**Background**

A specialist maker of workholding sells through dealers to shops that build their own fixtures for milling and assembly. These shops need a pneumatic rotary clamping cylinder: its arm swings clear for loading, swings back over the work and pulls straight down. Dealers fit it to each customer's layout and renew its seals on their own benches.

**Goals**

- Stroke 26 mm (+1/0). The upper 14 mm swings the arm 90 degrees, within 1.5; the lower 12 mm is straight.
- Left-hand: seen from above, the arm turns clockwise as it rises.
- Clamping force before friction: 302 N at 0.5 MPa and 603 N at 1.0 MPa, applied 50 mm from the swing axis.
- Piston speed up to 200 mm/s.
- Contact height adjustable by at least 15 mm, and lockable.
- No marks on finished aluminium work.
- The arm can be set to any starting angle with ordinary hand tools.
- Seals can be replaced on a bench. Opening the cylinder must not let small parts fall out.

**Constraints**

- Air filtered to 40 microns, 0.15 to 1.0 MPa; proof pressure 1.5 MPa.
- Two R1/8 fittings to ISO 7-1, both on the same side.
- Four M6 cap screws on a 44 mm square, put in from above. The housing covers no more than 60 x 60 mm of the fixture plate, fittings excluded.
- Released, nothing stands more than 145 mm above the plate at any contact height.
- Mass no more than 0.85 kg.
- Coolant splash and fine chips reach the clamp.
- 3,000 a year, at a works cost of no more than €45 each, for a list price of about €110.

---

**What 302 N at 50 mm does to the rod**

The pull needs 302 / 0.5 = 604 mm² of piston. A 32 mm bore with a 16 mm rod gives π/4 × (32² − 16²) = 603 mm², the same within rounding. The work pushes back 50 mm off the axis, so the rod also carries 15 N m at 0.5 MPa and 30 N m at 1.0 MPa. That moment, more than the pull, governs the guides and the arm's seat.

**Where to hide the quarter turn**

The swing has to follow the stroke without a second drive. One way is a groove on the outside of the rod, followed by a pin in the neck. The groove must never reach the rod seal, so the seal would have to stand a full stroke above the pin. That adds about 20 mm and takes the released height from 131 to about 151 mm, over the limit of 145.

I put the cam inside the rod instead. A fixed shaft stands up from the bottom cover into the hollow rod, and the rod's outside stays smooth for its seal. The 10.5 mm cavity leaves 2.7 mm of wall in a 16 mm rod; a 12 mm rod would keep only 0.75 mm. Even if the thinnest ring around the cavity, 15.4 over 10.5 mm at the grinding relief, took the whole 30 N m, it would see 30,200 / 281 = 107 MPa. A notch factor of 2.5 makes it 268, or ±134 in fatigue, against about 410 and 250 for C45.

**Three balls and a groove**

Three 4 mm balls at 120 degrees share the load and balance each other's side thrust. Unlike a straight pin, a ball keeps its contact as the groove winds. Each groove runs straight for 12 mm and turns 90.5 degrees over the next 14, eased over 2.5 mm at each end. The steepest part is 90.5 / 11.5 = 7.9 degrees/mm, so the ball's path leans 38 degrees from the axis.

At 0.5 MPa the pull gives 302 N / 137 rad/m = 2.2 N m of swing before friction. At 200 mm/s the easing asks for about 2,200 rad/s²; with 0.00022 kg m² of arm, bolt and rod that is 0.48 N m. At 0.15 MPa only 0.66 N m is available, so friction decides the lowest working pressure. The piston seal is therefore a lightly squeezed O-ring (10%), and everything that slides is greased.

Side play is 0.025 mm in the straight parts and 0.07 mm in the helix, where the arm needs no exact place. With 0.01 mm in the ball holes, the arm has (0.025 + 0.01) / 5.6 rad = 0.36 degrees each way at rest.

The balls sit in a hardened carrier, keyed to the piston by three cone-point set screws. A push block behind each ball bears on the pocket wall. Grinding every groove to one exact depth would strain the cost target, so the blocks are sorted by length in 0.01 mm steps and picked to suit.

A 3 mm pin holds the shaft in the cover. Stalled at 1.0 MPa it takes 804 N along the shaft and 5.9 N m of twist, about 630 N on each shear face, or 90 MPa. With the arm set as drawn, it lies across the clamped arm, so the shaft can lean with the rod and leaves the side load to the guides. At other arm angles the shaft takes some of that load; how much is to be worked out.

**Guiding a rod that is pulled sideways**

A land in the neck, 8.4 mm long, and an acetal wear ring on the piston carry the moment. Their centres are 42.5 mm apart when retracted and 30.5 mm apart where the swing begins. The worst side load at 1.0 MPa is 30.2 / 0.0305 = 990 N: 7.4 MPa on the land and 4.6 MPa on the ring. A bushing would add a piece, so the rod runs directly in the hard-anodised neck.

**Body, stops and air**

The body's top is closed in one with the barrel. A separate gland would bring another joint and seal, and the neck could not be bored in the same chucking as the bore. Piston and cam therefore go in from below.

The barrel is 50 mm across: its 9 mm wall holds the 7.4 mm of full thread that an R1/8 fitting needs, and the 10 mm heads of the M6 screws clear it by 1.1 mm. The base is 54 mm square, just enough to carry those heads. The body has about 106 cm³ of metal. In steel that alone would weigh 0.83 kg; in 6061-T6 it weighs 0.29 kg.

Three lengths set the travel: 53.8 mm of body depth less 9.5 of spigot and 18 of piston leaves 26.3 mm. At ±0.05 mm each it stays between 26.15 and 26.45. A nose under the piston keeps the lower port open, and a notch lets air beneath the seated nose. At full speed the air in the 2.5 mm lower passage runs at 804 × 0.2 / 4.9 = 33 m/s.

**An arm that sets at any angle**

Flats or a spline would fix the angle in steps. A slim taper would grip at any angle, but would need a puller. I use a 45 degree cone drawn tight by an M8 screw; it lets go when slackened. At 20 N m the screw pulls about 12.5 kN, and with friction of 0.1 the cone holds about 17 N m of twist against the cam's 5.9. The arm is held with a spanner while the screw is tightened, so the cam takes none of that torque.

The arm's 19 mm height is 7.5 of seat, 2.8 of web and 8.7 for the sunk screw head. An M8 bolt at its tip sets the contact height, a thin nut locks it, and a PTFE pad protects the work.

**Making 3,000 a year**

All made pieces are cut from bar or tube, because a casting die for the body would be spread over too few units. The body is sawn from square bar, bored in one chucking and hard anodised. The rod is C45, turned in one piece with the piston, hardened, ground and chromed. Shaft, carrier and blocks are hardened 42CrMo4. The arm is milled from 42CrMo4 bar that is bought quenched and tempered. Balls, pin, screws and seals are bought. There are no cables; two air fittings are the only connections.

**Assembly and seal changes**

The rod seal goes into the neck first. Cover, shaft, pin, carrier, balls, blocks and rod are built into a cartridge on the bench, with the wear ring and the piston's two O-rings last. It slides in from below and six M3 screws hold it. Then come the arm, its screw and the bolt with nut and pad.

For service the arm comes off and the cartridge draws out whole. The closed groove ends hold rod and shaft together, so the balls stay in, even when the pin is punched out to reach the shaft's O-ring.

**Check against the brief**

- Stroke: met between the metal stops, 26.15 to 26.45 mm, with 12 straight and 14 swinging. An O-ring on the piston buffers the upper stop over the last 0.3 mm; whether 0.15 MPa squeezes it fully is to be tested. If not, the stroke can fall to 25.85 mm, and the ring's recess must be deeper.
- Swing: met on the nominal sizes, 89.8 to 91.2 degrees with play, clockwise while rising. That leaves only 0.3 degrees for errors in the grooves, so the angle is to be tested on made units. If it strays, grooves of 90 degrees would leave 0.8.
- Force: met, 302 and 603 N before friction, at 50 mm. By estimate about 225 N reach the pad at 0.5 MPa.
- 200 mm/s: to be tested at 0.5 MPa. Missed at 0.15 by estimate: the swing needs 0.48 N m and 0.4 for the seals, of 0.66 available. The buyer must be asked whether full speed may need about 0.2 MPa.
- Contact height: met, 20 mm against the 15 asked, locked by the nut.
- No marks: to be tested. The pad carries 603 / 63.6 = 9.5 MPa at top pressure and will creep if held there long; if it thins or marks, it needs another plastic.
- Any arm angle with hand tools: met for the setting. The shaft's side load away from the drawn angle is to be worked out.
- Bench service without loose parts: met.
- Working at 0.15 MPa: to be tested. I estimate that a slow swing takes 65 of the 90 N available.
- Proof pressure: to be tested. Each cover screw then carries 1,206 / 6 = 201 N.
- Filtered air: to be tested over a long run.
- Fittings and mounting: met, R1/8 on one side and M6 on 44 mm.
- Footprint: met, 54 x 54 mm of 60 x 60.
- Released height: met, 131.3 mm of 145 with the bolt fully raised.
- Mass: met, about 0.69 kg of 0.85.
- Coolant and chips: to be tested. A wiper lip, chrome, nickel and paint face them.
- Cost: not costed. Quotes for 3,000 a year must be set against the €45 before release. Bar stock, sorted blocks and the O-ring piston seal serve it.

The clamp holds only while it has air, and would free the work under the cutter. Its instructions therefore require a pilot-operated check valve with a hand vent in the fixture's clamping line, and between valve and clamp a pressure switch that stops the machine if the pressure drops.

The arm's walls beside the cone are 1.05 mm thick at the mouth, where the edge is chamfered, and carry an estimated 283 MPa, or 387 if the screw is oiled. C45 yields at about 410, which would leave a factor of only 410 / 387 = 1.06. The arm is therefore of quenched and tempered 42CrMo4, dearer to buy and mill: 750 / 387 gives a factor of 1.9.

One weak spot stays open: at the top of travel the piston seal's groove stops 0.4 mm short of the upper port's thread. Before release, tolerances must be shown to keep that gap, or the port must move up.

design.py (build123d, millimetres) builds the pieces and their assembly, and ends with product, the parts list, where each made piece names the folder of its shop programs. Its other words: bodies: what moves as one, the first standing still; joins: how the copies of a body hold; joints: a tree, each at 0 in the pose drawn; after: joints that move first; holds_by: the pair that keeps a setting, or hand, or load; flexible: thin and springy; stops: copies that meet at the end of a range; followers: pushed along until they touch; cables: drawn only; order: each copy with the way it comes from, and how far; show: about six seconds of the product at work; stands: false if it is held, hung or bolted down; mounted: what a wall, door or bench holds; comes_out: pulls right out; pushed: stays until it is moved on; carries: the load of its use; yearly: how many are made in a year; spec: the ratings, loads, sizes and flows of such a product; turn: leaves its place by turning; drives: what moves each axis; tools: tool points with their payload.

FILE: design.py
"""Pneumatic swing clamp cylinder ACK 32 x 90, left-hand: 26 mm stroke, of which the upper 14 swing the arm."""
import math

from build123d import *


# Stroke and swing
BORE = 32
ROD_D = 16
STRAIGHT_STROKE = 12
SWING_STROKE = 14
STROKE = STRAIGHT_STROKE + SWING_STROKE
TRAVEL = STROKE + 0.3  # from stop to stop, inside the stroke's tolerance of +1.0 / 0
SWING = -90  # left-hand: clockwise from above while rising
LIFT = 10  # the rod stands this far above fully retracted
RATED_MPA, PEAK_MPA = 0.5, 1.0
CLAMP_AREA = math.pi / 4 * (BORE**2 - ROD_D**2)
RATED_N, PEAK_N = round(CLAMP_AREA * RATED_MPA), round(CLAMP_AREA * PEAK_MPA)  # clamping force
EDGE, FINE_EDGE = 0.4, 0.3  # broken edges and the mouths of holes
LEAD = 0.5  # lead-in of seats and spigots

# Threads: major diameter, pitch, tap drill
M3, M3_PITCH, M3_CORE = 3, 0.5, 2.5
M5, M5_PITCH, M5_CORE = 5, 0.8, 4.2
M8, M8_PITCH, M8_CORE = 8, 1.25, 6.8
PORT_D, PORT_PITCH, PORT_CORE = 9.728, 0.907, 8.6
DRILL_POINT = 140
CENTRE_D = 2.5  # 60 degree centre hole for the tailstock
CENTRE_DEPTH = CENTRE_D / 2 / math.tan(math.radians(30))

# Body
BASE_W, BASE_H = 54, 23
BASE_CORNERS_D = 74
BARREL_D, BODY_H = 50, 73
RIM_R, FOOT_R = 1, 0.5
MOUNT_D, MOUNT_PITCH = 6.5, 44  # for M6 fixture screws
CLAMP_PORT = (0, -BARREL_D / 2, 60.5)
RELEASE_PORT = (-9.3, -BASE_W / 2, 15.5)
PORT_USEFUL, PORT_MOUTH = 7.4, 10.4  # full thread for the longest R1/8 of ISO 7-1
PORT_THREAD = round(PORT_USEFUL + 2 * PORT_PITCH, 1)  # with the tap's lead
PORT_SINK = 0.5  # the clamp port starts this far under the barrel's crest, so that its chamfer runs all round
CLAMP_DRILL, RELEASE_DRILL = 12, 10.6  # the clamp port's drill opens into the roof's recess, above the piston seal's travel
PASSAGE_D, PASSAGE_DEPTH = 2.5, 16  # from the release port into the bore
RECESS_D, RECESS_DEPTH = 47, 3.5  # takes the cover's flange; its screws end under the release port
BORE_LEAD = 1.5  # length of the ramp that the seals go in over
CORD, CORD_GROOVE_W, CORD_GROOVE_DEPTH = 1.5, 2, 1.2  # the three O-rings that don't slide, squeezed 20%
NECK_RING_ID, COVER_RING_ID, SHAFT_RING_ID = 15, 29.5, 9.5
ROOF_Z = 57.3  # the roof's rim is the upper stop
ROOF_RECESS_D, NECK_Z = 27, ROOF_Z + CORD_GROOVE_DEPTH  # lets air over the stopped piston, and takes the neck O-ring as a buffer
ROD_SEAL_D, ROD_SEAL_H = 22, 4
ROD_SEAL_Z, ROD_SEAL_GROOVE = 67.5, 4.5  # below it one unbroken, greased land guides the rod
NECK_MOUTH_D = ROD_D + 0.3  # the lip over the rod seal stands clear of the rod
LABEL_W, LABEL_H, LABEL_T, LABEL_R, LABEL_Z = 30, 16, 0.1, 1.5, 34
LABEL_ARC = math.degrees(LABEL_W / (BARREL_D / 2))

# Bottom cover; its origin is on the face that seats in the recess
FLANGE_D, FLANGE_T = RECESS_D - 0.2, RECESS_DEPTH - 0.2
SPIGOT_D, SPIGOT_H = BORE - 0.08, 9.5
COVER_RING_Z = 6
COVER_SCREWS, COVER_PCD = 6, 39
COVER_HOLE_D, COVER_CBORE_D, COVER_GRIP = 3.4, 6, 1.5
COVER_SCREW_L, COVER_THREAD, COVER_DRILL = 6, 5.25, 6
CAM_FOOT_L, CAM_FOOT_GAP = 9, 0.2  # the cam shaft's foot stays off the floor, so the pin alone sets its height
SEAT_D, SEAT_DEPTH = 12, CAM_FOOT_L + CAM_FOOT_GAP  # blind seat of the cam shaft
TANG_D, TANG_W, TANG_H = 7, 4, 1.5  # under the cam shaft's foot; it lines up the pin's holes
SLOT_L, SLOT_W, SLOT_DEPTH = 10, TANG_W + 0.15, TANG_H + 0.2  # for the tang, in the seat's floor
PIN_D, PIN_L, PIN_Z = 3, 28, 3.5
PIN_OVERSIZE = 0.005  # ISO 2338 m6, tight in the cover's reamed and the shaft's honed hole
PIN_SINK, PIN_HOLE_DEPTH = 0.5, PIN_L + 0.4  # the pin is pressed home on the drill's cone, and the body's bore keeps it in
KNOCK_OUT_D = 2  # behind that cone
FLOOR_Z = RECESS_DEPTH + SPIGOT_H

# Piston rod; its origin is under the piston's nose
PISTON_H = round(ROOF_Z - FLOOR_Z - TRAVEL, 1)
PISTON_D = BORE - 0.4
NOSE_D, NOSE_H = 26, 3  # lower stop, keeps the release port open
SHANK_D = ROD_D - 0.1  # leaves room for the chrome and the neck's anodising
ROD_RELIEF_D = SHANK_D - 0.5  # grinding relief, which also holds the neck O-ring
BALL_Z = 7.5
WEAR_GROOVE_D, WEAR_GROOVE_W = 30, 7
WEAR_RING_D, WEAR_RING_W = BORE - 0.08, WEAR_GROOVE_W - 0.2
WEAR_SLIT, WEAR_SLIT_ANGLE = 1.5, 30
PISTON_CORD, PISTON_SEAL_ID = 2.5, 27.5
SEAL_GROOVE_D, SEAL_GROOVE_W, SEAL_GROOVE_Z = 27.5, 3.4, 12.5  # the sliding seal is squeezed 10%
CAVITY_D, CAVITY_DEPTH = 10.5, 40  # room for the cam shaft
ARM_GAP = 3  # under the retracted arm
CONE_Z = BODY_H + ARM_GAP - FLOOR_Z
CONE_ANGLE, CONE_H = 45, 7  # the screw wedges the arm on this cone at any angle; slackened, it lets go
CONE_SLOPE = math.tan(math.radians(CONE_ANGLE / 2))
ROD_L = CONE_Z + CONE_H
ROD_THREAD, ROD_DRILL = 15.5, 18

BALLS, BALL_D, BALL_R = 3, 4, 5.6  # count, size and the radius of their centres
BALL_HOLE_D = BALL_D + 0.02
FLANK_R, CONTACT_ANGLE = 2.2, 40  # the grooves are pointed arches: a ball bears on a flank, this far from the root
SIDE_PLAY, HELIX_PLAY = 0.025, 0.07  # a side: close in the straights, which place the arm, and free in the helix
CAM_TWIST = SWING - 0.5  # the swing, and the play that it loses at each reversal
FLARE_ANGLE, FLARE_L = 45, 1.2  # from this angle the flanks run straight, which keeps the lips off the ball
BLEND, OVERRUN = 2.5, 1  # easing at each end of the helix; groove beyond each end of the stroke
CARRIER_BORE, CARRIER_H = 10, 14
POCKET_D, POCKET_DEPTH = 20, BALL_Z + CARRIER_H / 2
CARRIER_D = POCKET_D - 0.04  # slip fit
NOTCH_D = 3  # lets air under the piston's nose
CAM_D, CAM_L = CARRIER_BORE - 0.1, 48
CAM_FOOT_D = SEAT_D - 0.06  # the shaft can lean on its pin, and so leaves the side load to the wear ring
RELIEF_D, RELIEF_W = 9.4, 2  # grinding relief
CAM_Z = FLOOR_Z - CAM_FOOT_L
CAM_PIN_Z = RECESS_DEPTH + PIN_Z - CAM_Z
CAM_RING_Z = RECESS_DEPTH + COVER_RING_Z - CAM_Z
TRACK_Z = CAM_FOOT_L + BALL_Z  # the balls' height on the shaft when retracted
# The pocket's wall backs the push blocks, so nothing is adjusted. They are sorted by length in steps of 0.01 and picked to suit each groove.
BLOCK_D, BLOCK_EDGE = BALL_D - 0.1, 0.2
BLOCK_CROWN_R = POCKET_D / 2 - 0.2
BLOCK_SEAT_D, BLOCK_SEAT_ANGLE = 3, 120
BLOCK_SEAT_DEPTH = BLOCK_SEAT_D / 2 / math.tan(math.radians(BLOCK_SEAT_ANGLE / 2))
BLOCK_L = POCKET_D / 2 - BALL_R - BALL_D / 2 / math.sin(math.radians(BLOCK_SEAT_ANGLE / 2)) + BLOCK_SEAT_DEPTH
# Between the balls, ISO 4027 cone points are tightened into the carrier's countersinks and key it to the piston.
SET_SCREW_L, SET_SCREW_TIP = 6, 1.25
SET_SCREW_POINT = (M5 - SET_SCREW_TIP) / 2
DIMPLE_D, DIMPLE_HOLE_D = 4, 2
SET_SCREW_R = (CARRIER_D - DIMPLE_D + SET_SCREW_TIP) / 2 + SET_SCREW_L
BALL_ANGLES = [360 / BALLS * k for k in range(BALLS)]
SET_SCREW_ANGLES = [a + 180 / BALLS for a in BALL_ANGLES]

# Arm; its origin is where the rod's axis meets its underside
ARM_L, ARM_W, ARM_H = 70, 19, 19
ARM_TAIL, REACH = 11, 50
ARM_TIP = ARM_L - ARM_TAIL
SLOPE_L, SLOPE_DROP = 25, 5
CREASE_Y, SLOPE_ANGLE = ARM_TIP - SLOPE_L, math.degrees(math.atan(SLOPE_DROP / SLOPE_L))
ARM_H_AT_BOLT = ARM_H - (REACH - CREASE_Y) * SLOPE_DROP / SLOPE_L
ARM_EDGE = 0.5
ARM_HOLE_D, ARM_CBORE_D, ARM_CBORE_DEPTH = 9, 14, 8.7
ARM_SEAT_DEPTH = CONE_H + 0.5  # the rod's end stays off the floor
ARM_SEAT_FLOOR_D = SHANK_D - 2 * ARM_SEAT_DEPTH * CONE_SLOPE
ARM_SCREW_L = 16  # tightened to 20 N m with a spanner on the arm, so that the cam takes none of it

# Clamping bolt; its origin is where the shank leaves the head
HEX_AF, HEAD_H, NUT_H = 13, 4.5, 4
BOLT_L = 35
BOLT_RUN_OUT, BOLT_POINT, BOLT_NECK_R = 2, 0.9, 0.8
HEX_FACE_D, HEX_BEVEL = HEX_AF - 0.2, 30  # the corners are turned off outside this circle
BOLT_OUT = 26  # shank below the arm
BOLT_UP = BOLT_OUT - BOLT_RUN_OUT - NUT_H  # until the nut is caught between run-out and arm
BOLT_DOWN = BOLT_OUT  # to take it out; it leaves the thread after 9 mm and is then only drawn away
NUT_GAP = 6  # the nut is slack until the bolt has been set
BOLT_TURN, NUT_TURN = 15, 5
PAD_D, PAD_H, PAD_R = 10, 3, 0.5
STEM_HOLE_D, STEM_HOLE_DEPTH = 6, 3
UNDERCUT_D, UNDERCUT_W = 6.5, 1.6  # at the floor of that hole
STEM_D, STEM_L = STEM_HOLE_D + 0.1, STEM_HOLE_DEPTH  # press fit; stem and rim both bear
BARB_D, BARB_TIP_D, BARB_L = UNDERCUT_D - 0.05, 5.7, 1.5  # catches in the undercut

# Heights as it stands
PISTON_Z = FLOOR_Z + LIFT
ARM_Z = PISTON_Z + CONE_Z
BOLT_Z = ARM_Z - BOLT_OUT
PAD_Z = BOLT_Z - HEAD_H - PAD_H

UP = (Align.CENTER, Align.CENTER, Align.MIN)
DOWN = (Align.CENTER, Align.CENTER, Align.MAX)


def half_section(points):
    """A sketch through (radius, z) points, to revolve about Z."""
    with BuildSketch(Plane.XZ, mode=Mode.PRIVATE) as section:
        Polygon(*points, align=None)
    return section.sketch


def ring_section(inner_d, outer_d, z, width):
    """The section of a groove or a plain ring."""
    return half_section([(inner_d / 2, z), (outer_d / 2, z), (outer_d / 2, z + width), (inner_d / 2, z + width)])


def rims(part, d, *heights):
    """The round edges of diameter d at these heights."""
    circles = part.edges().filter_by(GeomType.CIRCLE)
    return [e for e in circles if abs(2 * e.radius - d) < 1e-3 and any(abs(e.arc_center.Z - z) < 1e-3 for z in heights)]


def drill_point(d):
    return d / 2 / math.tan(math.radians(DRILL_POINT / 2))


def tapped_hole(d, core, thread, depth, edge):
    """What countersink, tap and drill take out below z = 0."""
    with BuildPart(mode=Mode.PRIVATE) as hole:
        revolve(half_section([(0, 0), (0, -depth - drill_point(core)), (core / 2, -depth), (core / 2, -thread),
                              (d / 2, -thread), (d / 2, -edge), (d / 2 + edge, 0)]), Axis.Z)
    return hole.part


def port_hole(depth, sink=0):
    """A flat-bottomed pipe port below z = 0, whose chamfer and thread lie deeper by sink."""
    thread, mouth = PORT_THREAD + sink, PORT_MOUTH / 2 + sink
    with BuildPart(mode=Mode.PRIVATE) as hole:
        revolve(half_section([(0, 0), (0, -depth), (PORT_CORE / 2, -depth), (PORT_CORE / 2, -thread), (PORT_D / 2, -thread),
                              (PORT_D / 2, PORT_D / 2 - mouth), (mouth, 0)]), Axis.Z)
    return hole.part


def drilled_hole(d, depth):
    """A blind hole below z = 0, with the drill's point."""
    with BuildPart(mode=Mode.PRIVATE) as hole:
        revolve(half_section([(0, 0), (0, -depth - drill_point(d)), (d / 2, -depth), (d / 2, 0)]), Axis.Z)
    return hole.part


def countersink(d):
    """A 90 degree cone below z = 0."""
    with BuildPart(mode=Mode.PRIVATE) as cone:
        Cone(0, d / 2, d / 2, align=DOWN)
    return cone.part


def outward(angle):
    return [math.cos(math.radians(angle)), math.sin(math.radians(angle)), 0]


def radial(angle, r, z):
    """A place at radius r whose Z points away from the rod's axis."""
    return Rot(0, 0, angle) * Pos(r, 0, z) * Rot(0, 90, 0)


def swing_at(lift):
    """The cam's law: the rod's angle at this lift; straight, eased into a helix, and eased out of it."""
    s = min(max(lift - STRAIGHT_STROKE, 0), SWING_STROKE)
    rate = CAM_TWIST / (SWING_STROKE - BLEND)
    if s < BLEND:
        return rate * s**2 / (2 * BLEND)
    if s > SWING_STROKE - BLEND:
        return CAM_TWIST - rate * (SWING_STROKE - s) ** 2 / (2 * BLEND)
    return rate * (s - BLEND / 2)


def track_point(lift):
    """The first ball's centre on the cam shaft at this lift."""
    return Vector(outward(swing_at(lift))) * BALL_R + Vector(0, 0, TRACK_Z + lift)


def track_plane(lift):
    """Square to the first groove through the ball's centre; its Y points away from the shaft."""
    along = (track_point(lift + 1e-7) - track_point(lift - 1e-7)).normalized()
    return Plane(track_point(lift), x_dir=Vector(outward(swing_at(lift))).cross(along), z_dir=along)


def flank_point(lift, angle=None, radius=FLANK_R, flare=0):
    """In that plane: the point at this angle and radius about the flank's centre, moved on along the tangent by flare; without an angle, the root."""
    eased = min(max(min(lift - STRAIGHT_STROKE, STROKE - lift) / BLEND, 0), 1)
    centre = Vector(SIDE_PLAY + eased * (HELIX_PLAY - SIDE_PLAY), 0) + Vector(0, FLANK_R - BALL_D / 2).rotate(Axis.Z, CONTACT_ANGLE)
    if angle is None:
        angle = math.degrees(math.asin(-centre.X / radius))
    return centre + Vector(flare, -radius).rotate(Axis.Z, angle)


def groove_section(lift, half=False):
    root, contact, shoulder = (flank_point(lift, angle) for angle in (None, CONTACT_ANGLE, FLARE_ANGLE))
    lip = flank_point(lift, FLARE_ANGLE, flare=FLARE_L)
    with BuildSketch(track_plane(lift), mode=Mode.PRIVATE) as section:
        with BuildLine():
            ThreePointArc(root, contact, shoulder)
            Polyline(shoulder, lip, (0, lip.Y), root)
        make_face()
        if not half:
            mirror(about=Plane.YZ)
    return section.sketch


def make_body():
    with BuildPart() as body:
        # Square base with turned corners
        with BuildSketch():
            Rectangle(BASE_W, BASE_W)
            Circle(BASE_CORNERS_D / 2, mode=Mode.INTERSECT)
        extrude(amount=BASE_H)
        chamfer(body.edges().group_by(Axis.Z)[-1] + body.edges().group_by(Axis.Z)[0], EDGE)
        # Barrel
        Cylinder(BARREL_D / 2, BODY_H, align=UP)
        fillet(rims(body, BARREL_D, BODY_H), RIM_R)
        fillet(rims(body, BARREL_D, BASE_H), FOOT_R)
        # Mounting holes
        with GridLocations(MOUNT_PITCH, MOUNT_PITCH, 2, 2):
            Hole(MOUNT_D / 2)
        chamfer(rims(body, MOUNT_D, 0, BASE_H), EDGE)
        # Cover recess, cylinder bore, recessed roof, and the neck that guides the rod
        revolve(half_section([(0, 0), (RECESS_D / 2, 0), (RECESS_D / 2, RECESS_DEPTH), (BORE / 2 + LEAD, RECESS_DEPTH),
                              (BORE / 2, RECESS_DEPTH + BORE_LEAD), (BORE / 2, ROOF_Z), (ROOF_RECESS_D / 2, ROOF_Z),
                              (ROOF_RECESS_D / 2, NECK_Z), (ROD_D / 2, NECK_Z), (ROD_D / 2, BODY_H), (0, BODY_H)]), Axis.Z, mode=Mode.SUBTRACT)
        # Groove of the rod seal, and the lip over it
        revolve(ring_section(0, ROD_SEAL_D, ROD_SEAL_Z, ROD_SEAL_GROOVE), Axis.Z, mode=Mode.SUBTRACT)
        revolve(ring_section(0, NECK_MOUTH_D, ROD_SEAL_Z, BODY_H - ROD_SEAL_Z), Axis.Z, mode=Mode.SUBTRACT)
        chamfer(rims(body, RECESS_D, 0), EDGE)
        chamfer(rims(body, ROD_D, NECK_Z, ROD_SEAL_Z), FINE_EDGE)
        chamfer(rims(body, NECK_MOUTH_D, BODY_H), FINE_EDGE / 2)
        # Threads of the cover screws
        with Locations(Pos(0, 0, RECESS_DEPTH) * Rot(180, 0, 0)), PolarLocations(COVER_PCD / 2, COVER_SCREWS):
            add(tapped_hole(M3, M3_CORE, COVER_THREAD, COVER_DRILL, EDGE / 2), mode=Mode.SUBTRACT)
        # Air ports
        with Locations(Pos(*CLAMP_PORT) * Rot(90, 0, 0)):
            add(port_hole(CLAMP_DRILL, PORT_SINK), mode=Mode.SUBTRACT)
        with Locations(Pos(*RELEASE_PORT) * Rot(90, 0, 0)):
            add(port_hole(RELEASE_DRILL), mode=Mode.SUBTRACT)
            add(drilled_hole(PASSAGE_D, PASSAGE_DEPTH), mode=Mode.SUBTRACT)
    return body.part


def make_bottom_cover():
    with BuildPart() as cover:
        Cylinder(FLANGE_D / 2, FLANGE_T, align=DOWN)
        Cylinder(SPIGOT_D / 2, SPIGOT_H, align=UP, rotation=(0, 0, 90))
        chamfer(rims(cover, FLANGE_D, 0) + rims(cover, SPIGOT_D, SPIGOT_H), LEAD)
        chamfer(rims(cover, FLANGE_D, -FLANGE_T), FINE_EDGE)
        revolve(ring_section(BORE - 2 * CORD_GROOVE_DEPTH, BORE, COVER_RING_Z, CORD_GROOVE_W), Axis.Z, mode=Mode.SUBTRACT)
        # Seat of the cam shaft
        with Locations((0, 0, SPIGOT_H)):
            Hole(SEAT_D / 2, SEAT_DEPTH)
        chamfer(rims(cover, SEAT_D, SPIGOT_H), LEAD)
        # Slot for its tang
        with BuildSketch(Plane.XY.offset(SPIGOT_H - SEAT_DEPTH)):
            SlotOverall(SLOT_L, SLOT_W)
        extrude(amount=-SLOT_DEPTH, mode=Mode.SUBTRACT)
        chamfer(cover.edges(Select.LAST).group_by(Axis.Z)[-1], FINE_EDGE)
        # Sunk screws
        with Locations(Pos(0, 0, -FLANGE_T) * Rot(180, 0, 0)), PolarLocations(COVER_PCD / 2, COVER_SCREWS):
            CounterBoreHole(COVER_HOLE_D / 2, COVER_CBORE_D / 2, FLANGE_T - COVER_GRIP)
        # The fixing pin's stepped hole lies outside both O-rings; a punch drives the pin out from the far side
        with Locations(radial(0, SPIGOT_D / 2, PIN_Z)):
            add(drilled_hole(PIN_D, PIN_HOLE_DEPTH), mode=Mode.SUBTRACT)
            add(countersink(PIN_D + 2 * FINE_EDGE), mode=Mode.SUBTRACT)
            Hole(KNOCK_OUT_D / 2)
    return cover.part


def make_cam_shaft():
    with BuildPart() as shaft:
        Cylinder(CAM_FOOT_D / 2, CAM_FOOT_L, align=UP, rotation=(0, 0, 90))
        Cylinder(CAM_D / 2, CAM_L, align=UP, rotation=(0, 0, 60))
        chamfer(rims(shaft, CAM_FOOT_D, 0) + rims(shaft, CAM_D, CAM_L), LEAD)
        revolve(ring_section(SEAT_D - 2 * CORD_GROOVE_DEPTH, SEAT_D, CAM_RING_Z, CORD_GROOVE_W), Axis.Z, mode=Mode.SUBTRACT)
        revolve(ring_section(RELIEF_D, SEAT_D, CAM_FOOT_L, RELIEF_W), Axis.Z, mode=Mode.SUBTRACT)
        # Tang
        with BuildSketch():
            Circle(TANG_D / 2)
            Rectangle(SEAT_D, TANG_W, mode=Mode.INTERSECT)
        extrude(amount=-TANG_H)
        # Hole of the fixing pin
        with Locations(radial(0, 0, CAM_PIN_Z)):
            Hole(PIN_D / 2)
        with Locations([radial(a, CAM_FOOT_D / 2, CAM_PIN_Z) for a in (0, 180)]):
            add(countersink(PIN_D + 2 * FINE_EDGE), mode=Mode.SUBTRACT)
        with Locations((0, 0, CAM_L)):
            Cone(0, CENTRE_D / 2, CENTRE_DEPTH, align=DOWN, mode=Mode.SUBTRACT)
        # One ball groove: straight, a quarter turn, straight. Its closed ends keep shaft and piston together when the cover is off
        with BuildPart(mode=Mode.PRIVATE) as groove:
            helix = [STRAIGHT_STROKE + k / 2 for k in range(2 * SWING_STROKE + 1)]
            for lifts in ([-OVERRUN, STRAIGHT_STROKE], helix, [STROKE, STROKE + OVERRUN]):
                loft([groove_section(lift) for lift in lifts])
            for lift, way in ((-OVERRUN, 1), (STROKE + OVERRUN, -1)):
                revolve(groove_section(lift, half=True), Axis(track_point(lift), way * track_plane(lift).y_dir), 180)
        with PolarLocations(0, BALLS):
            add(groove.part, mode=Mode.SUBTRACT)
    return shaft.part


def make_piston_rod():
    with BuildPart() as rod:
        # Nose, piston, rod and the arm's cone
        revolve(half_section([(0, 0), (NOSE_D / 2, 0), (NOSE_D / 2, NOSE_H), (PISTON_D / 2, NOSE_H), (PISTON_D / 2, PISTON_H),
                              (SHANK_D / 2, PISTON_H), (SHANK_D / 2, CONE_Z), (SHANK_D / 2 - CONE_H * CONE_SLOPE, ROD_L), (0, ROD_L)]), Axis.Z)
        chamfer(rims(rod, PISTON_D, NOSE_H, PISTON_H) + rims(rod, NOSE_D, 0), LEAD)
        # Grooves of the wear ring and the piston seal, and the grinding relief
        revolve(ring_section(WEAR_GROOVE_D, BORE, BALL_Z - WEAR_GROOVE_W / 2, WEAR_GROOVE_W), Axis.Z, mode=Mode.SUBTRACT)
        revolve(ring_section(SEAL_GROOVE_D, BORE, SEAL_GROOVE_Z, SEAL_GROOVE_W), Axis.Z, mode=Mode.SUBTRACT)
        revolve(ring_section(ROD_RELIEF_D, ROD_D, PISTON_H, RELIEF_W), Axis.Z, mode=Mode.SUBTRACT)
        # Pocket of the ball carrier, and the cam shaft's room
        revolve(half_section([(0, 0), (POCKET_D / 2, 0), (POCKET_D / 2, POCKET_DEPTH), (CAVITY_D / 2, POCKET_DEPTH),
                              (CAVITY_D / 2, CAVITY_DEPTH), (0, CAVITY_DEPTH + drill_point(CAVITY_D))]), Axis.Z, mode=Mode.SUBTRACT)
        chamfer(rims(rod, POCKET_D, 0), LEAD)
        with Locations(radial(0, 0, 0)):
            Cylinder(NOTCH_D / 2, BORE / 2, align=UP, mode=Mode.SUBTRACT)
        # Threads of the set screws
        with Locations([radial(a, 0, BALL_Z) for a in SET_SCREW_ANGLES]):
            Cylinder(M5 / 2, BORE / 2, align=UP, mode=Mode.SUBTRACT)
        # The arm screw's thread is blind, so no air gets out
        with Locations((0, 0, ROD_L)):
            add(tapped_hole(M8, M8_CORE, ROD_THREAD, ROD_DRILL, EDGE), mode=Mode.SUBTRACT)
    return rod.part


def make_ball_carrier():
    with BuildPart() as carrier:
        revolve(ring_section(CARRIER_BORE, CARRIER_D, -CARRIER_H / 2, CARRIER_H), Axis.Z)
        chamfer(carrier.edges().filter_by(GeomType.CIRCLE), LEAD)
        # Holes of the balls, and between them the seats of the set screws' points
        with Locations([radial(a, CARRIER_D / 2, 0) for a in BALL_ANGLES]):
            CounterSinkHole(BALL_HOLE_D / 2, BALL_D / 2 + EDGE, CARRIER_D / 3, 90)
        with Locations([radial(a, CARRIER_D / 2, 0) for a in SET_SCREW_ANGLES]):
            CounterSinkHole(DIMPLE_HOLE_D / 2, DIMPLE_D / 2, CARRIER_D / 3, 90)
    return carrier.part


def make_push_block():
    with BuildPart() as block:
        Cylinder(BLOCK_D / 2, BLOCK_L, align=DOWN)
        chamfer(rims(block, BLOCK_D, -BLOCK_L), BLOCK_EDGE)
        with Locations((0, 0, -BLOCK_CROWN_R)):
            Sphere(BLOCK_CROWN_R, mode=Mode.INTERSECT)
        with Locations((0, 0, -BLOCK_L)):
            Cone(BLOCK_SEAT_D / 2, 0, BLOCK_SEAT_DEPTH, align=UP, mode=Mode.SUBTRACT)
    return block.part


def make_wear_ring():
    with BuildPart() as ring:
        revolve(ring_section(WEAR_GROOVE_D, WEAR_RING_D, -WEAR_RING_W / 2, WEAR_RING_W), Axis.Z)
        # The slanted slit lets it spring over the piston
        with BuildSketch(Plane.XZ):
            Rectangle(WEAR_SLIT, 2 * WEAR_RING_W, rotation=WEAR_SLIT_ANGLE)
        extrude(amount=BORE, mode=Mode.SUBTRACT)
    return ring.part


def make_arm():
    with BuildPart() as arm:
        with BuildSketch(Plane.YZ):
            Polygon((-ARM_TAIL, 0), (ARM_TIP, 0), (ARM_TIP, ARM_H - SLOPE_DROP), (CREASE_Y, ARM_H), (-ARM_TAIL, ARM_H), align=None)
        extrude(amount=ARM_W / 2, both=True)
        crease = arm.edges().filter_by(Axis.X).group_by(Axis.Z)[-1].sort_by(Axis.Y)[-1]
        chamfer([e for e in arm.edges() if e != crease], ARM_EDGE)
        # Sunk screw over the cone seat
        with Locations((0, 0, ARM_H)):
            CounterBoreHole(ARM_HOLE_D / 2, ARM_CBORE_D / 2, ARM_CBORE_DEPTH)
        Cone(SHANK_D / 2, ARM_SEAT_FLOOR_D / 2, ARM_SEAT_DEPTH, align=UP, mode=Mode.SUBTRACT)
        # Thread of the clamping bolt
        with Locations((0, REACH, 0)):
            Hole(M8 / 2)
        chamfer(rims(arm, ARM_CBORE_D, ARM_H) + rims(arm, M8, 0), EDGE)
        with Locations(Pos(0, REACH, ARM_H_AT_BOLT) * Rot(-SLOPE_ANGLE, 0, 0)):
            Cone(0, M8 / 2 + EDGE, M8 / 2 + EDGE, align=DOWN, mode=Mode.SUBTRACT)
    return arm.part


def hexagon(height, run=2):
    """A spanner hexagon on z = 0, with bevelled corners."""
    flat, drop = HEX_FACE_D / 2, run * math.tan(math.radians(HEX_BEVEL))
    with BuildPart(mode=Mode.PRIVATE) as blank:
        with BuildSketch():
            RegularPolygon(HEX_AF / 2, 6, major_radius=False)
        extrude(amount=height)
        revolve(half_section([(0, 0), (flat, 0), (flat + run, drop), (flat + run, height - drop), (flat, height), (0, height)]), Axis.Z, mode=Mode.INTERSECT)
    return blank.part


def make_clamping_bolt():
    with BuildPart() as bolt:
        with Locations((0, 0, -HEAD_H)):
            add(hexagon(HEAD_H))
        Cylinder(M8 / 2, BOLT_L, align=UP)
        chamfer(rims(bolt, M8, BOLT_L), BOLT_POINT)
        fillet(rims(bolt, M8, 0), BOLT_NECK_R)
        with Locations((0, 0, BOLT_L)):
            Cone(0, CENTRE_D / 2, CENTRE_DEPTH, align=DOWN, mode=Mode.SUBTRACT)
        # Seat of the pad's stem
        with Locations((0, 0, -HEAD_H)):
            Cylinder(STEM_HOLE_D / 2, STEM_HOLE_DEPTH, align=UP, mode=Mode.SUBTRACT)
        chamfer(rims(bolt, STEM_HOLE_D, -HEAD_H), FINE_EDGE)
        revolve(ring_section(0, UNDERCUT_D, STEM_HOLE_DEPTH - UNDERCUT_W - HEAD_H, UNDERCUT_W), Axis.Z, mode=Mode.SUBTRACT)
    return bolt.part


def make_pad():
    with BuildPart() as pad:
        Cylinder(PAD_D / 2, PAD_H, align=UP)
        fillet(rims(pad, PAD_D, 0), PAD_R)
        Cylinder(STEM_D / 2, PAD_H + STEM_L - BARB_L, align=UP)
        with Locations((0, 0, PAD_H + STEM_L)):
            Cone(BARB_D / 2, BARB_TIP_D / 2, BARB_L, align=DOWN)
    return pad.part


def make_arm_screw(head_d=13, key=6, socket=4.4, mouth=7.4):
    """ISO 4762."""
    with BuildPart() as screw:
        Cylinder(head_d / 2, M8, align=UP)
        Cylinder(M8 / 2, ARM_SCREW_L, align=DOWN)
        fillet(rims(screw, head_d, M8), M8 / 10)
        chamfer(rims(screw, M8, -ARM_SCREW_L), M8 / 10)
        with BuildSketch(Plane.XY.offset(M8)):
            RegularPolygon(key / 2, 6, major_radius=False)
        extrude(amount=-socket, mode=Mode.SUBTRACT)
        with Locations((0, 0, M8)):
            add(countersink(mouth), mode=Mode.SUBTRACT)
    return screw.part


def make_cover_screw(head_d=5.7, head_h=1.65, rim=0.25, flat_d=2.6, dome_r=3, key=2, socket=1.1):
    """ISO 7380."""
    with BuildPart() as screw:
        with BuildSketch(Plane.XZ):
            with BuildLine():
                Polyline((flat_d / 2, head_h), (0, head_h), (0, 0), (head_d / 2, 0), (head_d / 2, rim))
                RadiusArc((flat_d / 2, head_h), (head_d / 2, rim), dome_r)
            make_face()
        revolve(axis=Axis.Z)
        Cylinder(M3 / 2, COVER_SCREW_L, align=DOWN)
        chamfer(rims(screw, M3, -COVER_SCREW_L), M3 / 10)
        with BuildSketch(Plane.XY.offset(head_h)):
            RegularPolygon(key / 2, 6, major_radius=False)
        extrude(amount=-socket, mode=Mode.SUBTRACT)
    return screw.part


def make_set_screw(key=2.5, socket=2):
    with BuildPart() as screw:
        Cylinder(M5 / 2, SET_SCREW_L, align=DOWN)
        chamfer(rims(screw, M5, -SET_SCREW_L), SET_SCREW_POINT)
        chamfer(rims(screw, M5, 0), M5_PITCH / 2)
        with BuildSketch():
            RegularPolygon(key / 2, 6, major_radius=False)
        extrude(amount=-socket, mode=Mode.SUBTRACT)
    return screw.part


def make_lock_nut():
    with BuildPart() as nut:
        add(hexagon(NUT_H))
        Hole(M8 / 2)
        chamfer(rims(nut, M8, 0, NUT_H), EDGE)
    return nut.part


def make_fixing_pin():
    with BuildPart() as pin:
        Cylinder((PIN_D + PIN_OVERSIZE) / 2, PIN_L, align=UP)
        chamfer(pin.edges().filter_by(GeomType.CIRCLE), PIN_D / 10)
    return pin.part


def make_ball():
    with BuildPart() as ball:
        Sphere(BALL_D / 2)
    return ball.part


def o_ring(bore, cord):
    with BuildPart() as ring:
        Torus((bore + cord) / 2, cord / 2)
    return ring.part


def make_neck_o_ring():
    return o_ring(NECK_RING_ID, CORD)


def make_cover_o_ring():
    return o_ring(COVER_RING_ID, CORD)


def make_shaft_o_ring():
    return o_ring(SHAFT_RING_ID, CORD)


def make_piston_seal():
    return o_ring(PISTON_SEAL_ID, PISTON_CORD)


def make_rod_seal(flare=0.25, lip=0.9, hollow=2, wiper=0.4, wipe=0.15):
    """A U-cup whose lips point down, toward the pressure, and press on rod and groove; a thin third lip points up and wipes the rod."""
    inner, outer, top = ROD_D / 2, ROD_SEAL_D / 2, ROD_SEAL_H
    with BuildPart() as seal:
        revolve(half_section([(inner - flare, 0), (inner - flare + lip, 0), (inner + flare + lip, hollow), (outer - flare - lip, hollow),
                              (outer + flare - lip, 0), (outer + flare, 0), (outer, hollow), (outer, top),
                              (inner + lip + wiper, top), (inner + lip, top - lip), (inner - wipe + wiper, top - wipe),
                              (inner - wipe, top - wipe), (inner + flare, top - lip), (inner + flare, hollow)]), Axis.Z)
    return seal.part


def make_label():
    with BuildPart() as label:
        revolve(ring_section(BARREL_D, BARREL_D + 2 * LABEL_T, 0, LABEL_H), Axis.Z, LABEL_ARC)
        fillet(label.edges().sort_by(SortBy.LENGTH)[:4], LABEL_R)
    return label.part


if __name__ == "__main__":
    cover_screw, ball, push_block, set_screw = make_cover_screw(), make_ball(), make_push_block(), make_set_screw()
    balls_z = PISTON_Z + BALL_Z
    rings_z = RECESS_DEPTH + COVER_RING_Z + CORD_GROOVE_W / 2
    assembly = Compound(children=[
        Location((0, 0, 0)) * make_body(),  # Body-1
        Location((0, 0, LABEL_Z), (0, 0, -90 - LABEL_ARC / 2)) * make_label(),  # Label-1
        Location((0, 0, ROD_SEAL_Z + ROD_SEAL_GROOVE - ROD_SEAL_H)) * make_rod_seal(),  # Rod seal-1
        Location((0, 0, PISTON_Z + PISTON_H + CORD / 2)) * make_neck_o_ring(),  # Neck O-ring-1
        Location((0, 0, RECESS_DEPTH)) * make_bottom_cover(),  # Bottom cover-1
        Location((0, 0, rings_z)) * make_cover_o_ring(),  # Cover O-ring-1
        *[place * Location((0, 0, RECESS_DEPTH - COVER_GRIP), (180, 0, 0)) * cover_screw for place in PolarLocations(COVER_PCD / 2, COVER_SCREWS)],  # Cover screw
        Location((0, 0, CAM_Z)) * make_cam_shaft(),  # Cam shaft-1
        Location((0, 0, rings_z)) * make_shaft_o_ring(),  # Shaft O-ring-1
        radial(0, SPIGOT_D / 2 - PIN_SINK - PIN_L, RECESS_DEPTH + PIN_Z) * make_fixing_pin(),  # Fixing pin-1
        Location((0, 0, PISTON_Z)) * make_piston_rod(),  # Piston rod-1
        Location((0, 0, balls_z)) * make_ball_carrier(),  # Ball carrier-1
        *[radial(a, BALL_R, balls_z) * ball for a in BALL_ANGLES],  # Ball
        *[radial(a, POCKET_D / 2, balls_z) * push_block for a in BALL_ANGLES],  # Push block
        *[radial(a, SET_SCREW_R, balls_z) * set_screw for a in SET_SCREW_ANGLES],  # Set screw
        Location((0, 0, balls_z)) * make_wear_ring(),  # Wear ring-1
        Location((0, 0, PISTON_Z + SEAL_GROOVE_Z + SEAL_GROOVE_W / 2)) * make_piston_seal(),  # Piston seal-1
        Location((0, 0, ARM_Z)) * make_arm(),  # Arm-1
        Location((0, 0, ARM_Z + ARM_H - ARM_CBORE_DEPTH)) * make_arm_screw(),  # Arm screw-1
        Location((0, REACH, BOLT_Z), (0, 0, BOLT_TURN)) * make_clamping_bolt(),  # Clamping bolt-1
        Location((0, REACH, ARM_Z - NUT_GAP - NUT_H), (0, 0, NUT_TURN)) * make_lock_nut(),  # Lock nut-1
        Location((0, REACH, PAD_Z)) * make_pad(),  # Pad-1
    ])


def copies(name, count):
    return [f"{name}-{k + 1}" for k in range(count)]


def turns(mm):
    """Degrees that move the M8 bolt or its nut this far."""
    return mm / M8_PITCH * 360


product = {
    "name": "Pneumatic swing clamp cylinder ACK 32 x 90, left-hand",
    "yearly": 3000,
    "pieces": {
        "Body": {"folder": "body", "material": "aluminium 6061-T6", "finish": "anodised aluminium"},
        "Bottom cover": {"folder": "bottom_cover", "material": "aluminium 6061-T6", "finish": "anodised aluminium"},
        "Cam shaft": {"folder": "cam_shaft", "material": "alloy steel 42CrMo4", "finish": "steel"},
        "Piston rod": {"folder": "piston_rod", "material": "steel C45", "finish": "chrome"},
        "Ball carrier": {"folder": "ball_carrier", "material": "alloy steel 42CrMo4", "finish": "steel"},
        "Push block": {"folder": "push_block", "material": "alloy steel 42CrMo4", "finish": "steel"},
        "Wear ring": {"folder": "wear_ring", "material": "acetal (POM)", "finish": "white plastic", "flexible": True},
        "Arm": {"folder": "arm", "material": "alloy steel 42CrMo4", "finish": "black paint",  # quenched and tempered, for the thin walls beside the cone
                "threads": [{"male": False, "d": M8, "pitch": M8_PITCH, "from": [0, REACH, 0], "to": [0, REACH, ARM_H_AT_BOLT]}]},
        "Clamping bolt": {"folder": "clamping_bolt", "material": "free-cutting steel 11SMnPb30", "finish": "nickel-plated steel",
                          "threads": [{"male": True, "d": M8, "pitch": M8_PITCH, "from": [0, 0, BOLT_RUN_OUT], "to": [0, 0, BOLT_L]}]},
        "Pad": {"folder": "pad", "material": "PTFE", "finish": "white plastic"},
        "Arm screw": {"bought": f"ISO4762 M8x{ARM_SCREW_L}", "material": "steel", "finish": "nickel-plated steel"},
        "Cover screw": {"bought": f"ISO7380 M3x{COVER_SCREW_L}"},
        "Set screw": {"bought": f"cone point set screw ISO 4027 M5x{SET_SCREW_L}", "material": "steel", "finish": "blackened steel", "grams": 0.6,
                      "threads": [{"male": True, "d": M5, "pitch": M5_PITCH, "from": [0, 0, 0], "to": [0, 0, SET_SCREW_POINT - SET_SCREW_L]}]},
        "Lock nut": {"bought": "ISO4035 M8", "material": "steel", "finish": "nickel-plated steel"},
        "Fixing pin": {"bought": f"ISO2338 {PIN_D}x{PIN_L}"},
        "Ball": {"bought": f"BALL {BALL_D}"},
        "Rod seal": {"bought": f"pneumatic U-cup rod seal with wiper lip {ROD_D} x {ROD_SEAL_D} x {ROD_SEAL_H}, NBR", "material": "rubber NBR",
                     "finish": "black rubber", "grams": 0.7},
        "Piston seal": {"bought": f"ORING {PISTON_SEAL_ID}x{PISTON_CORD}", "material": "rubber NBR"},
        "Neck O-ring": {"bought": f"ORING {NECK_RING_ID}x{CORD}", "material": "rubber NBR"},
        "Cover O-ring": {"bought": f"ORING {COVER_RING_ID}x{CORD}", "material": "rubber NBR"},
        "Shaft O-ring": {"bought": f"ORING {SHAFT_RING_ID}x{CORD}", "material": "rubber NBR"},
        "Label": {"bought": f"self-adhesive polyester label {LABEL_W} x {LABEL_H}", "material": "PET", "finish": "#d9d6d8 plastic", "grams": 0.07},
    },
    "bodies": {
        "frame": ["Body-1"],
        # The balls can also spin, and wear ring and seal float in their grooves
        "rod": ["Piston rod-1", "Ball carrier-1", *copies("Ball", BALLS), *copies("Push block", BALLS), *copies("Set screw", BALLS),
                "Wear ring-1", "Piston seal-1", "Neck O-ring-1", "Arm-1", "Arm screw-1"],
        "bolt": ["Clamping bolt-1", "Pad-1"],
        "nut": ["Lock nut-1"],
    },
    "joins": [
        ["Fixing pin-1", "Bottom cover-1", "press"],
        ["Fixing pin-1", "Cam shaft-1", "press"],
        *[[screw, "Piston rod-1", "glue"] for screw in copies("Set screw", BALLS)],  # removable thread locker
        ["Pad-1", "Clamping bolt-1", "press"],  # pressed, and barbed behind the undercut
        ["Label-1", "Body-1", "glue"],
    ],
    "joints": [
        {"name": "stroke", "type": "turn-slide", "on": "frame", "moves": "rod", "at": [0, 0, ROOF_Z], "axis": [0, 0, 1],
         "range": {"slide": [-LIFT, TRAVEL - LIFT], "turn": [CAM_TWIST, 0]}},
        {"name": "bolt height", "type": "screw", "on": "rod", "moves": "bolt", "at": [0, REACH, ARM_Z], "axis": [0, 0, 1],
         "pitch": M8_PITCH, "range": [turns(-BOLT_DOWN), turns(BOLT_UP)], "after": {"lock nut": turns(NUT_GAP - BOLT_UP)},
         "holds_by": ["Lock nut-1", "Arm-1"], "comes_out": True},
        {"name": "lock nut", "type": "screw", "on": "bolt", "moves": "nut", "at": [0, REACH, ARM_Z - NUT_GAP], "axis": [0, 0, 1],
         "pitch": M8_PITCH, "range": [turns(NUT_GAP - BOLT_UP), turns(NUT_GAP)]},  # from the thread's run-out to the arm
    ],
    "stops": [
        {"joint": "stroke.slide", "at": -LIFT, "between": ["Piston rod-1", "Bottom cover-1"]},
        {"joint": "stroke.slide", "at": TRAVEL - LIFT, "between": ["Piston rod-1", "Body-1"]},
        {"joint": "lock nut", "at": turns(NUT_GAP), "between": ["Lock nut-1", "Arm-1"]},
    ],
    "followers": [{"joint": "stroke.turn", "between": ["Ball-1", "Cam shaft-1"], "pushed": True}],
    # Pull at 0.5 and 1.0 MPa before friction, which takes about a quarter at the pad; the push is a third more
    "drives": [{"joint": "stroke.slide", "by": ["Body-1", "Piston rod-1"], "rated": RATED_N, "peak": PEAK_N, "speed": 200, "brake": False}],
    "tools": [{"on": "Pad-1", "at": [0, REACH, PAD_Z], "payload_kg": 30}],
    "carries": [{"on": ["Pad-1"], "newtons": RATED_N, "way": [0, 0, 1]}],
    # Supply: air at 0.15 to 1.0 MPa from the fixture's 5/2 valve, which also stops the clamp. The barrel port feeds the rod side
    # and clamps; the base port feeds the underside and releases. There is no electric rail, brake, encoder, sensor or board.
    # The instructions require a pilot-operated check valve with a hand vent in the fixture's clamping line, and a pressure switch between it and the clamp.
    "cables": [],
    "stands": False,
    "mounted": ["Body-1"],
    "order": [
        {"put": ["Body-1"]},
        # Bore, neck, seals, wear ring, grooves and balls go in with lithium soap cylinder grease, NLGI 1.
        # The seals are folded or stretched into their grooves, and the wear ring is sprung open
        {"put": ["Rod seal-1"], "from": [0, 0, 1], "travel": 10},
        {"group": "cartridge", "steps": [
            {"put": ["Bottom cover-1"]},
            {"put": ["Cover O-ring-1"], "from": [0, 0, 1], "travel": 10},
            {"group": "shaft", "steps": [
                {"put": ["Cam shaft-1"]},
                {"put": ["Shaft O-ring-1"], "from": [0, 0, -1], "travel": 15}]},
            {"put": ["@shaft"], "from": [0, 0, 1], "travel": 15},
            {"put": ["Fixing pin-1"], "from": [1, 0, 0], "travel": 40},
            {"put": ["Ball carrier-1"], "from": [0, 0, 1], "travel": 35},
            *[{"put": [f"{name}-{k + 1}"], "from": outward(a), "travel": 15}
              for k, a in enumerate(BALL_ANGLES) for name in ("Ball", "Push block")],
            {"put": ["Piston rod-1"], "from": [0, 0, 1], "travel": 35},
            *[{"put": [screw], "from": outward(a), "travel": 15} for screw, a in zip(copies("Set screw", BALLS), SET_SCREW_ANGLES)],
            {"put": ["Wear ring-1"], "from": [0, 0, 1], "travel": 70},
            {"put": ["Piston seal-1"], "from": [0, 0, 1], "travel": 60},
            {"put": ["Neck O-ring-1"], "from": [0, 0, 1], "travel": 60}]},
        {"put": ["@cartridge"], "from": [0, 0, -1], "travel": 95},
        {"put": copies("Cover screw", COVER_SCREWS), "from": [0, 0, -1], "travel": 15},
        {"put": ["Arm-1"], "from": [0, 0, 1], "travel": 10},
        {"put": ["Arm screw-1"], "from": [0, 0, 1], "travel": 30},
        {"group": "spindle", "steps": [
            {"put": ["Clamping bolt-1"]},
            {"put": ["Pad-1"], "from": [0, 0, -1], "travel": 5},
            {"put": ["Lock nut-1"], "from": [0, 0, 1], "travel": 25}]},
        {"put": ["@spindle"], "from": [0, 0, -1], "travel": 15},
        {"put": ["Label-1"], "from": [0, -1, 0], "travel": 10},
    ],
    "show": [
        {"move": {"bolt height": turns(NUT_GAP / 2)}, "seconds": 0.5},  # set the pad's height
        {"move": {"lock nut": turns(NUT_GAP / 2)}, "seconds": 0.5},  # lock it against the arm
        {"move": {"stroke.slide": TRAVEL - LIFT}, "seconds": 2.4, "steady": True},  # rise and swing clear
        {"move": {"stroke.slide": 0}, "seconds": 2.4, "steady": True},  # swing back over the work
        {"move": {"stroke.slide": -LIFT}, "seconds": 1.2, "steady": True},  # clamp straight down
    ],
    "spec": {
        "size": [BASE_W, BASE_W / 2 + ARM_TIP, ARM_Z + ARM_H],
        "grams": 730,
        "mates": [["Body-1", "Rp1/8"], ["Body-1", f"holes {MOUNT_PITCH}"]],
        "loads": [{"in": "Body-1", "bar": 10 * PEAK_MPA},
                  {"on": "Pad-1", "newtons": PEAK_N, "way": [0, 0, 1], "at": [0, REACH, PAD_Z]}],
        # At full speed the swing takes about 500 N mm for the arm's inertia and 400 for the seals, an estimate.
        "work": [{"drive": "stroke.slide", "by": "fluid", "out": "stroke.turn", "travel": abs(SWING), "newtons": 900, "rated": RATED_N}],
        "flows": [
            {"of": "air", "bar": 10 * PEAK_MPA, "bore": PASSAGE_D,  # clamps
             "in": [CLAMP_PORT[0], CLAMP_PORT[1] + 2, CLAMP_PORT[2]], "out": [0, -(BORE + ROD_D) / 4, ROOF_Z - 5]},
            {"of": "air", "bar": 10 * PEAK_MPA, "bore": PASSAGE_D,  # releases
             "in": [RELEASE_PORT[0], RELEASE_PORT[1] + 2, RELEASE_PORT[2]], "out": [0, -(BORE + CAM_D) / 4, FLOOR_Z + 5]},
        ],
    },
}
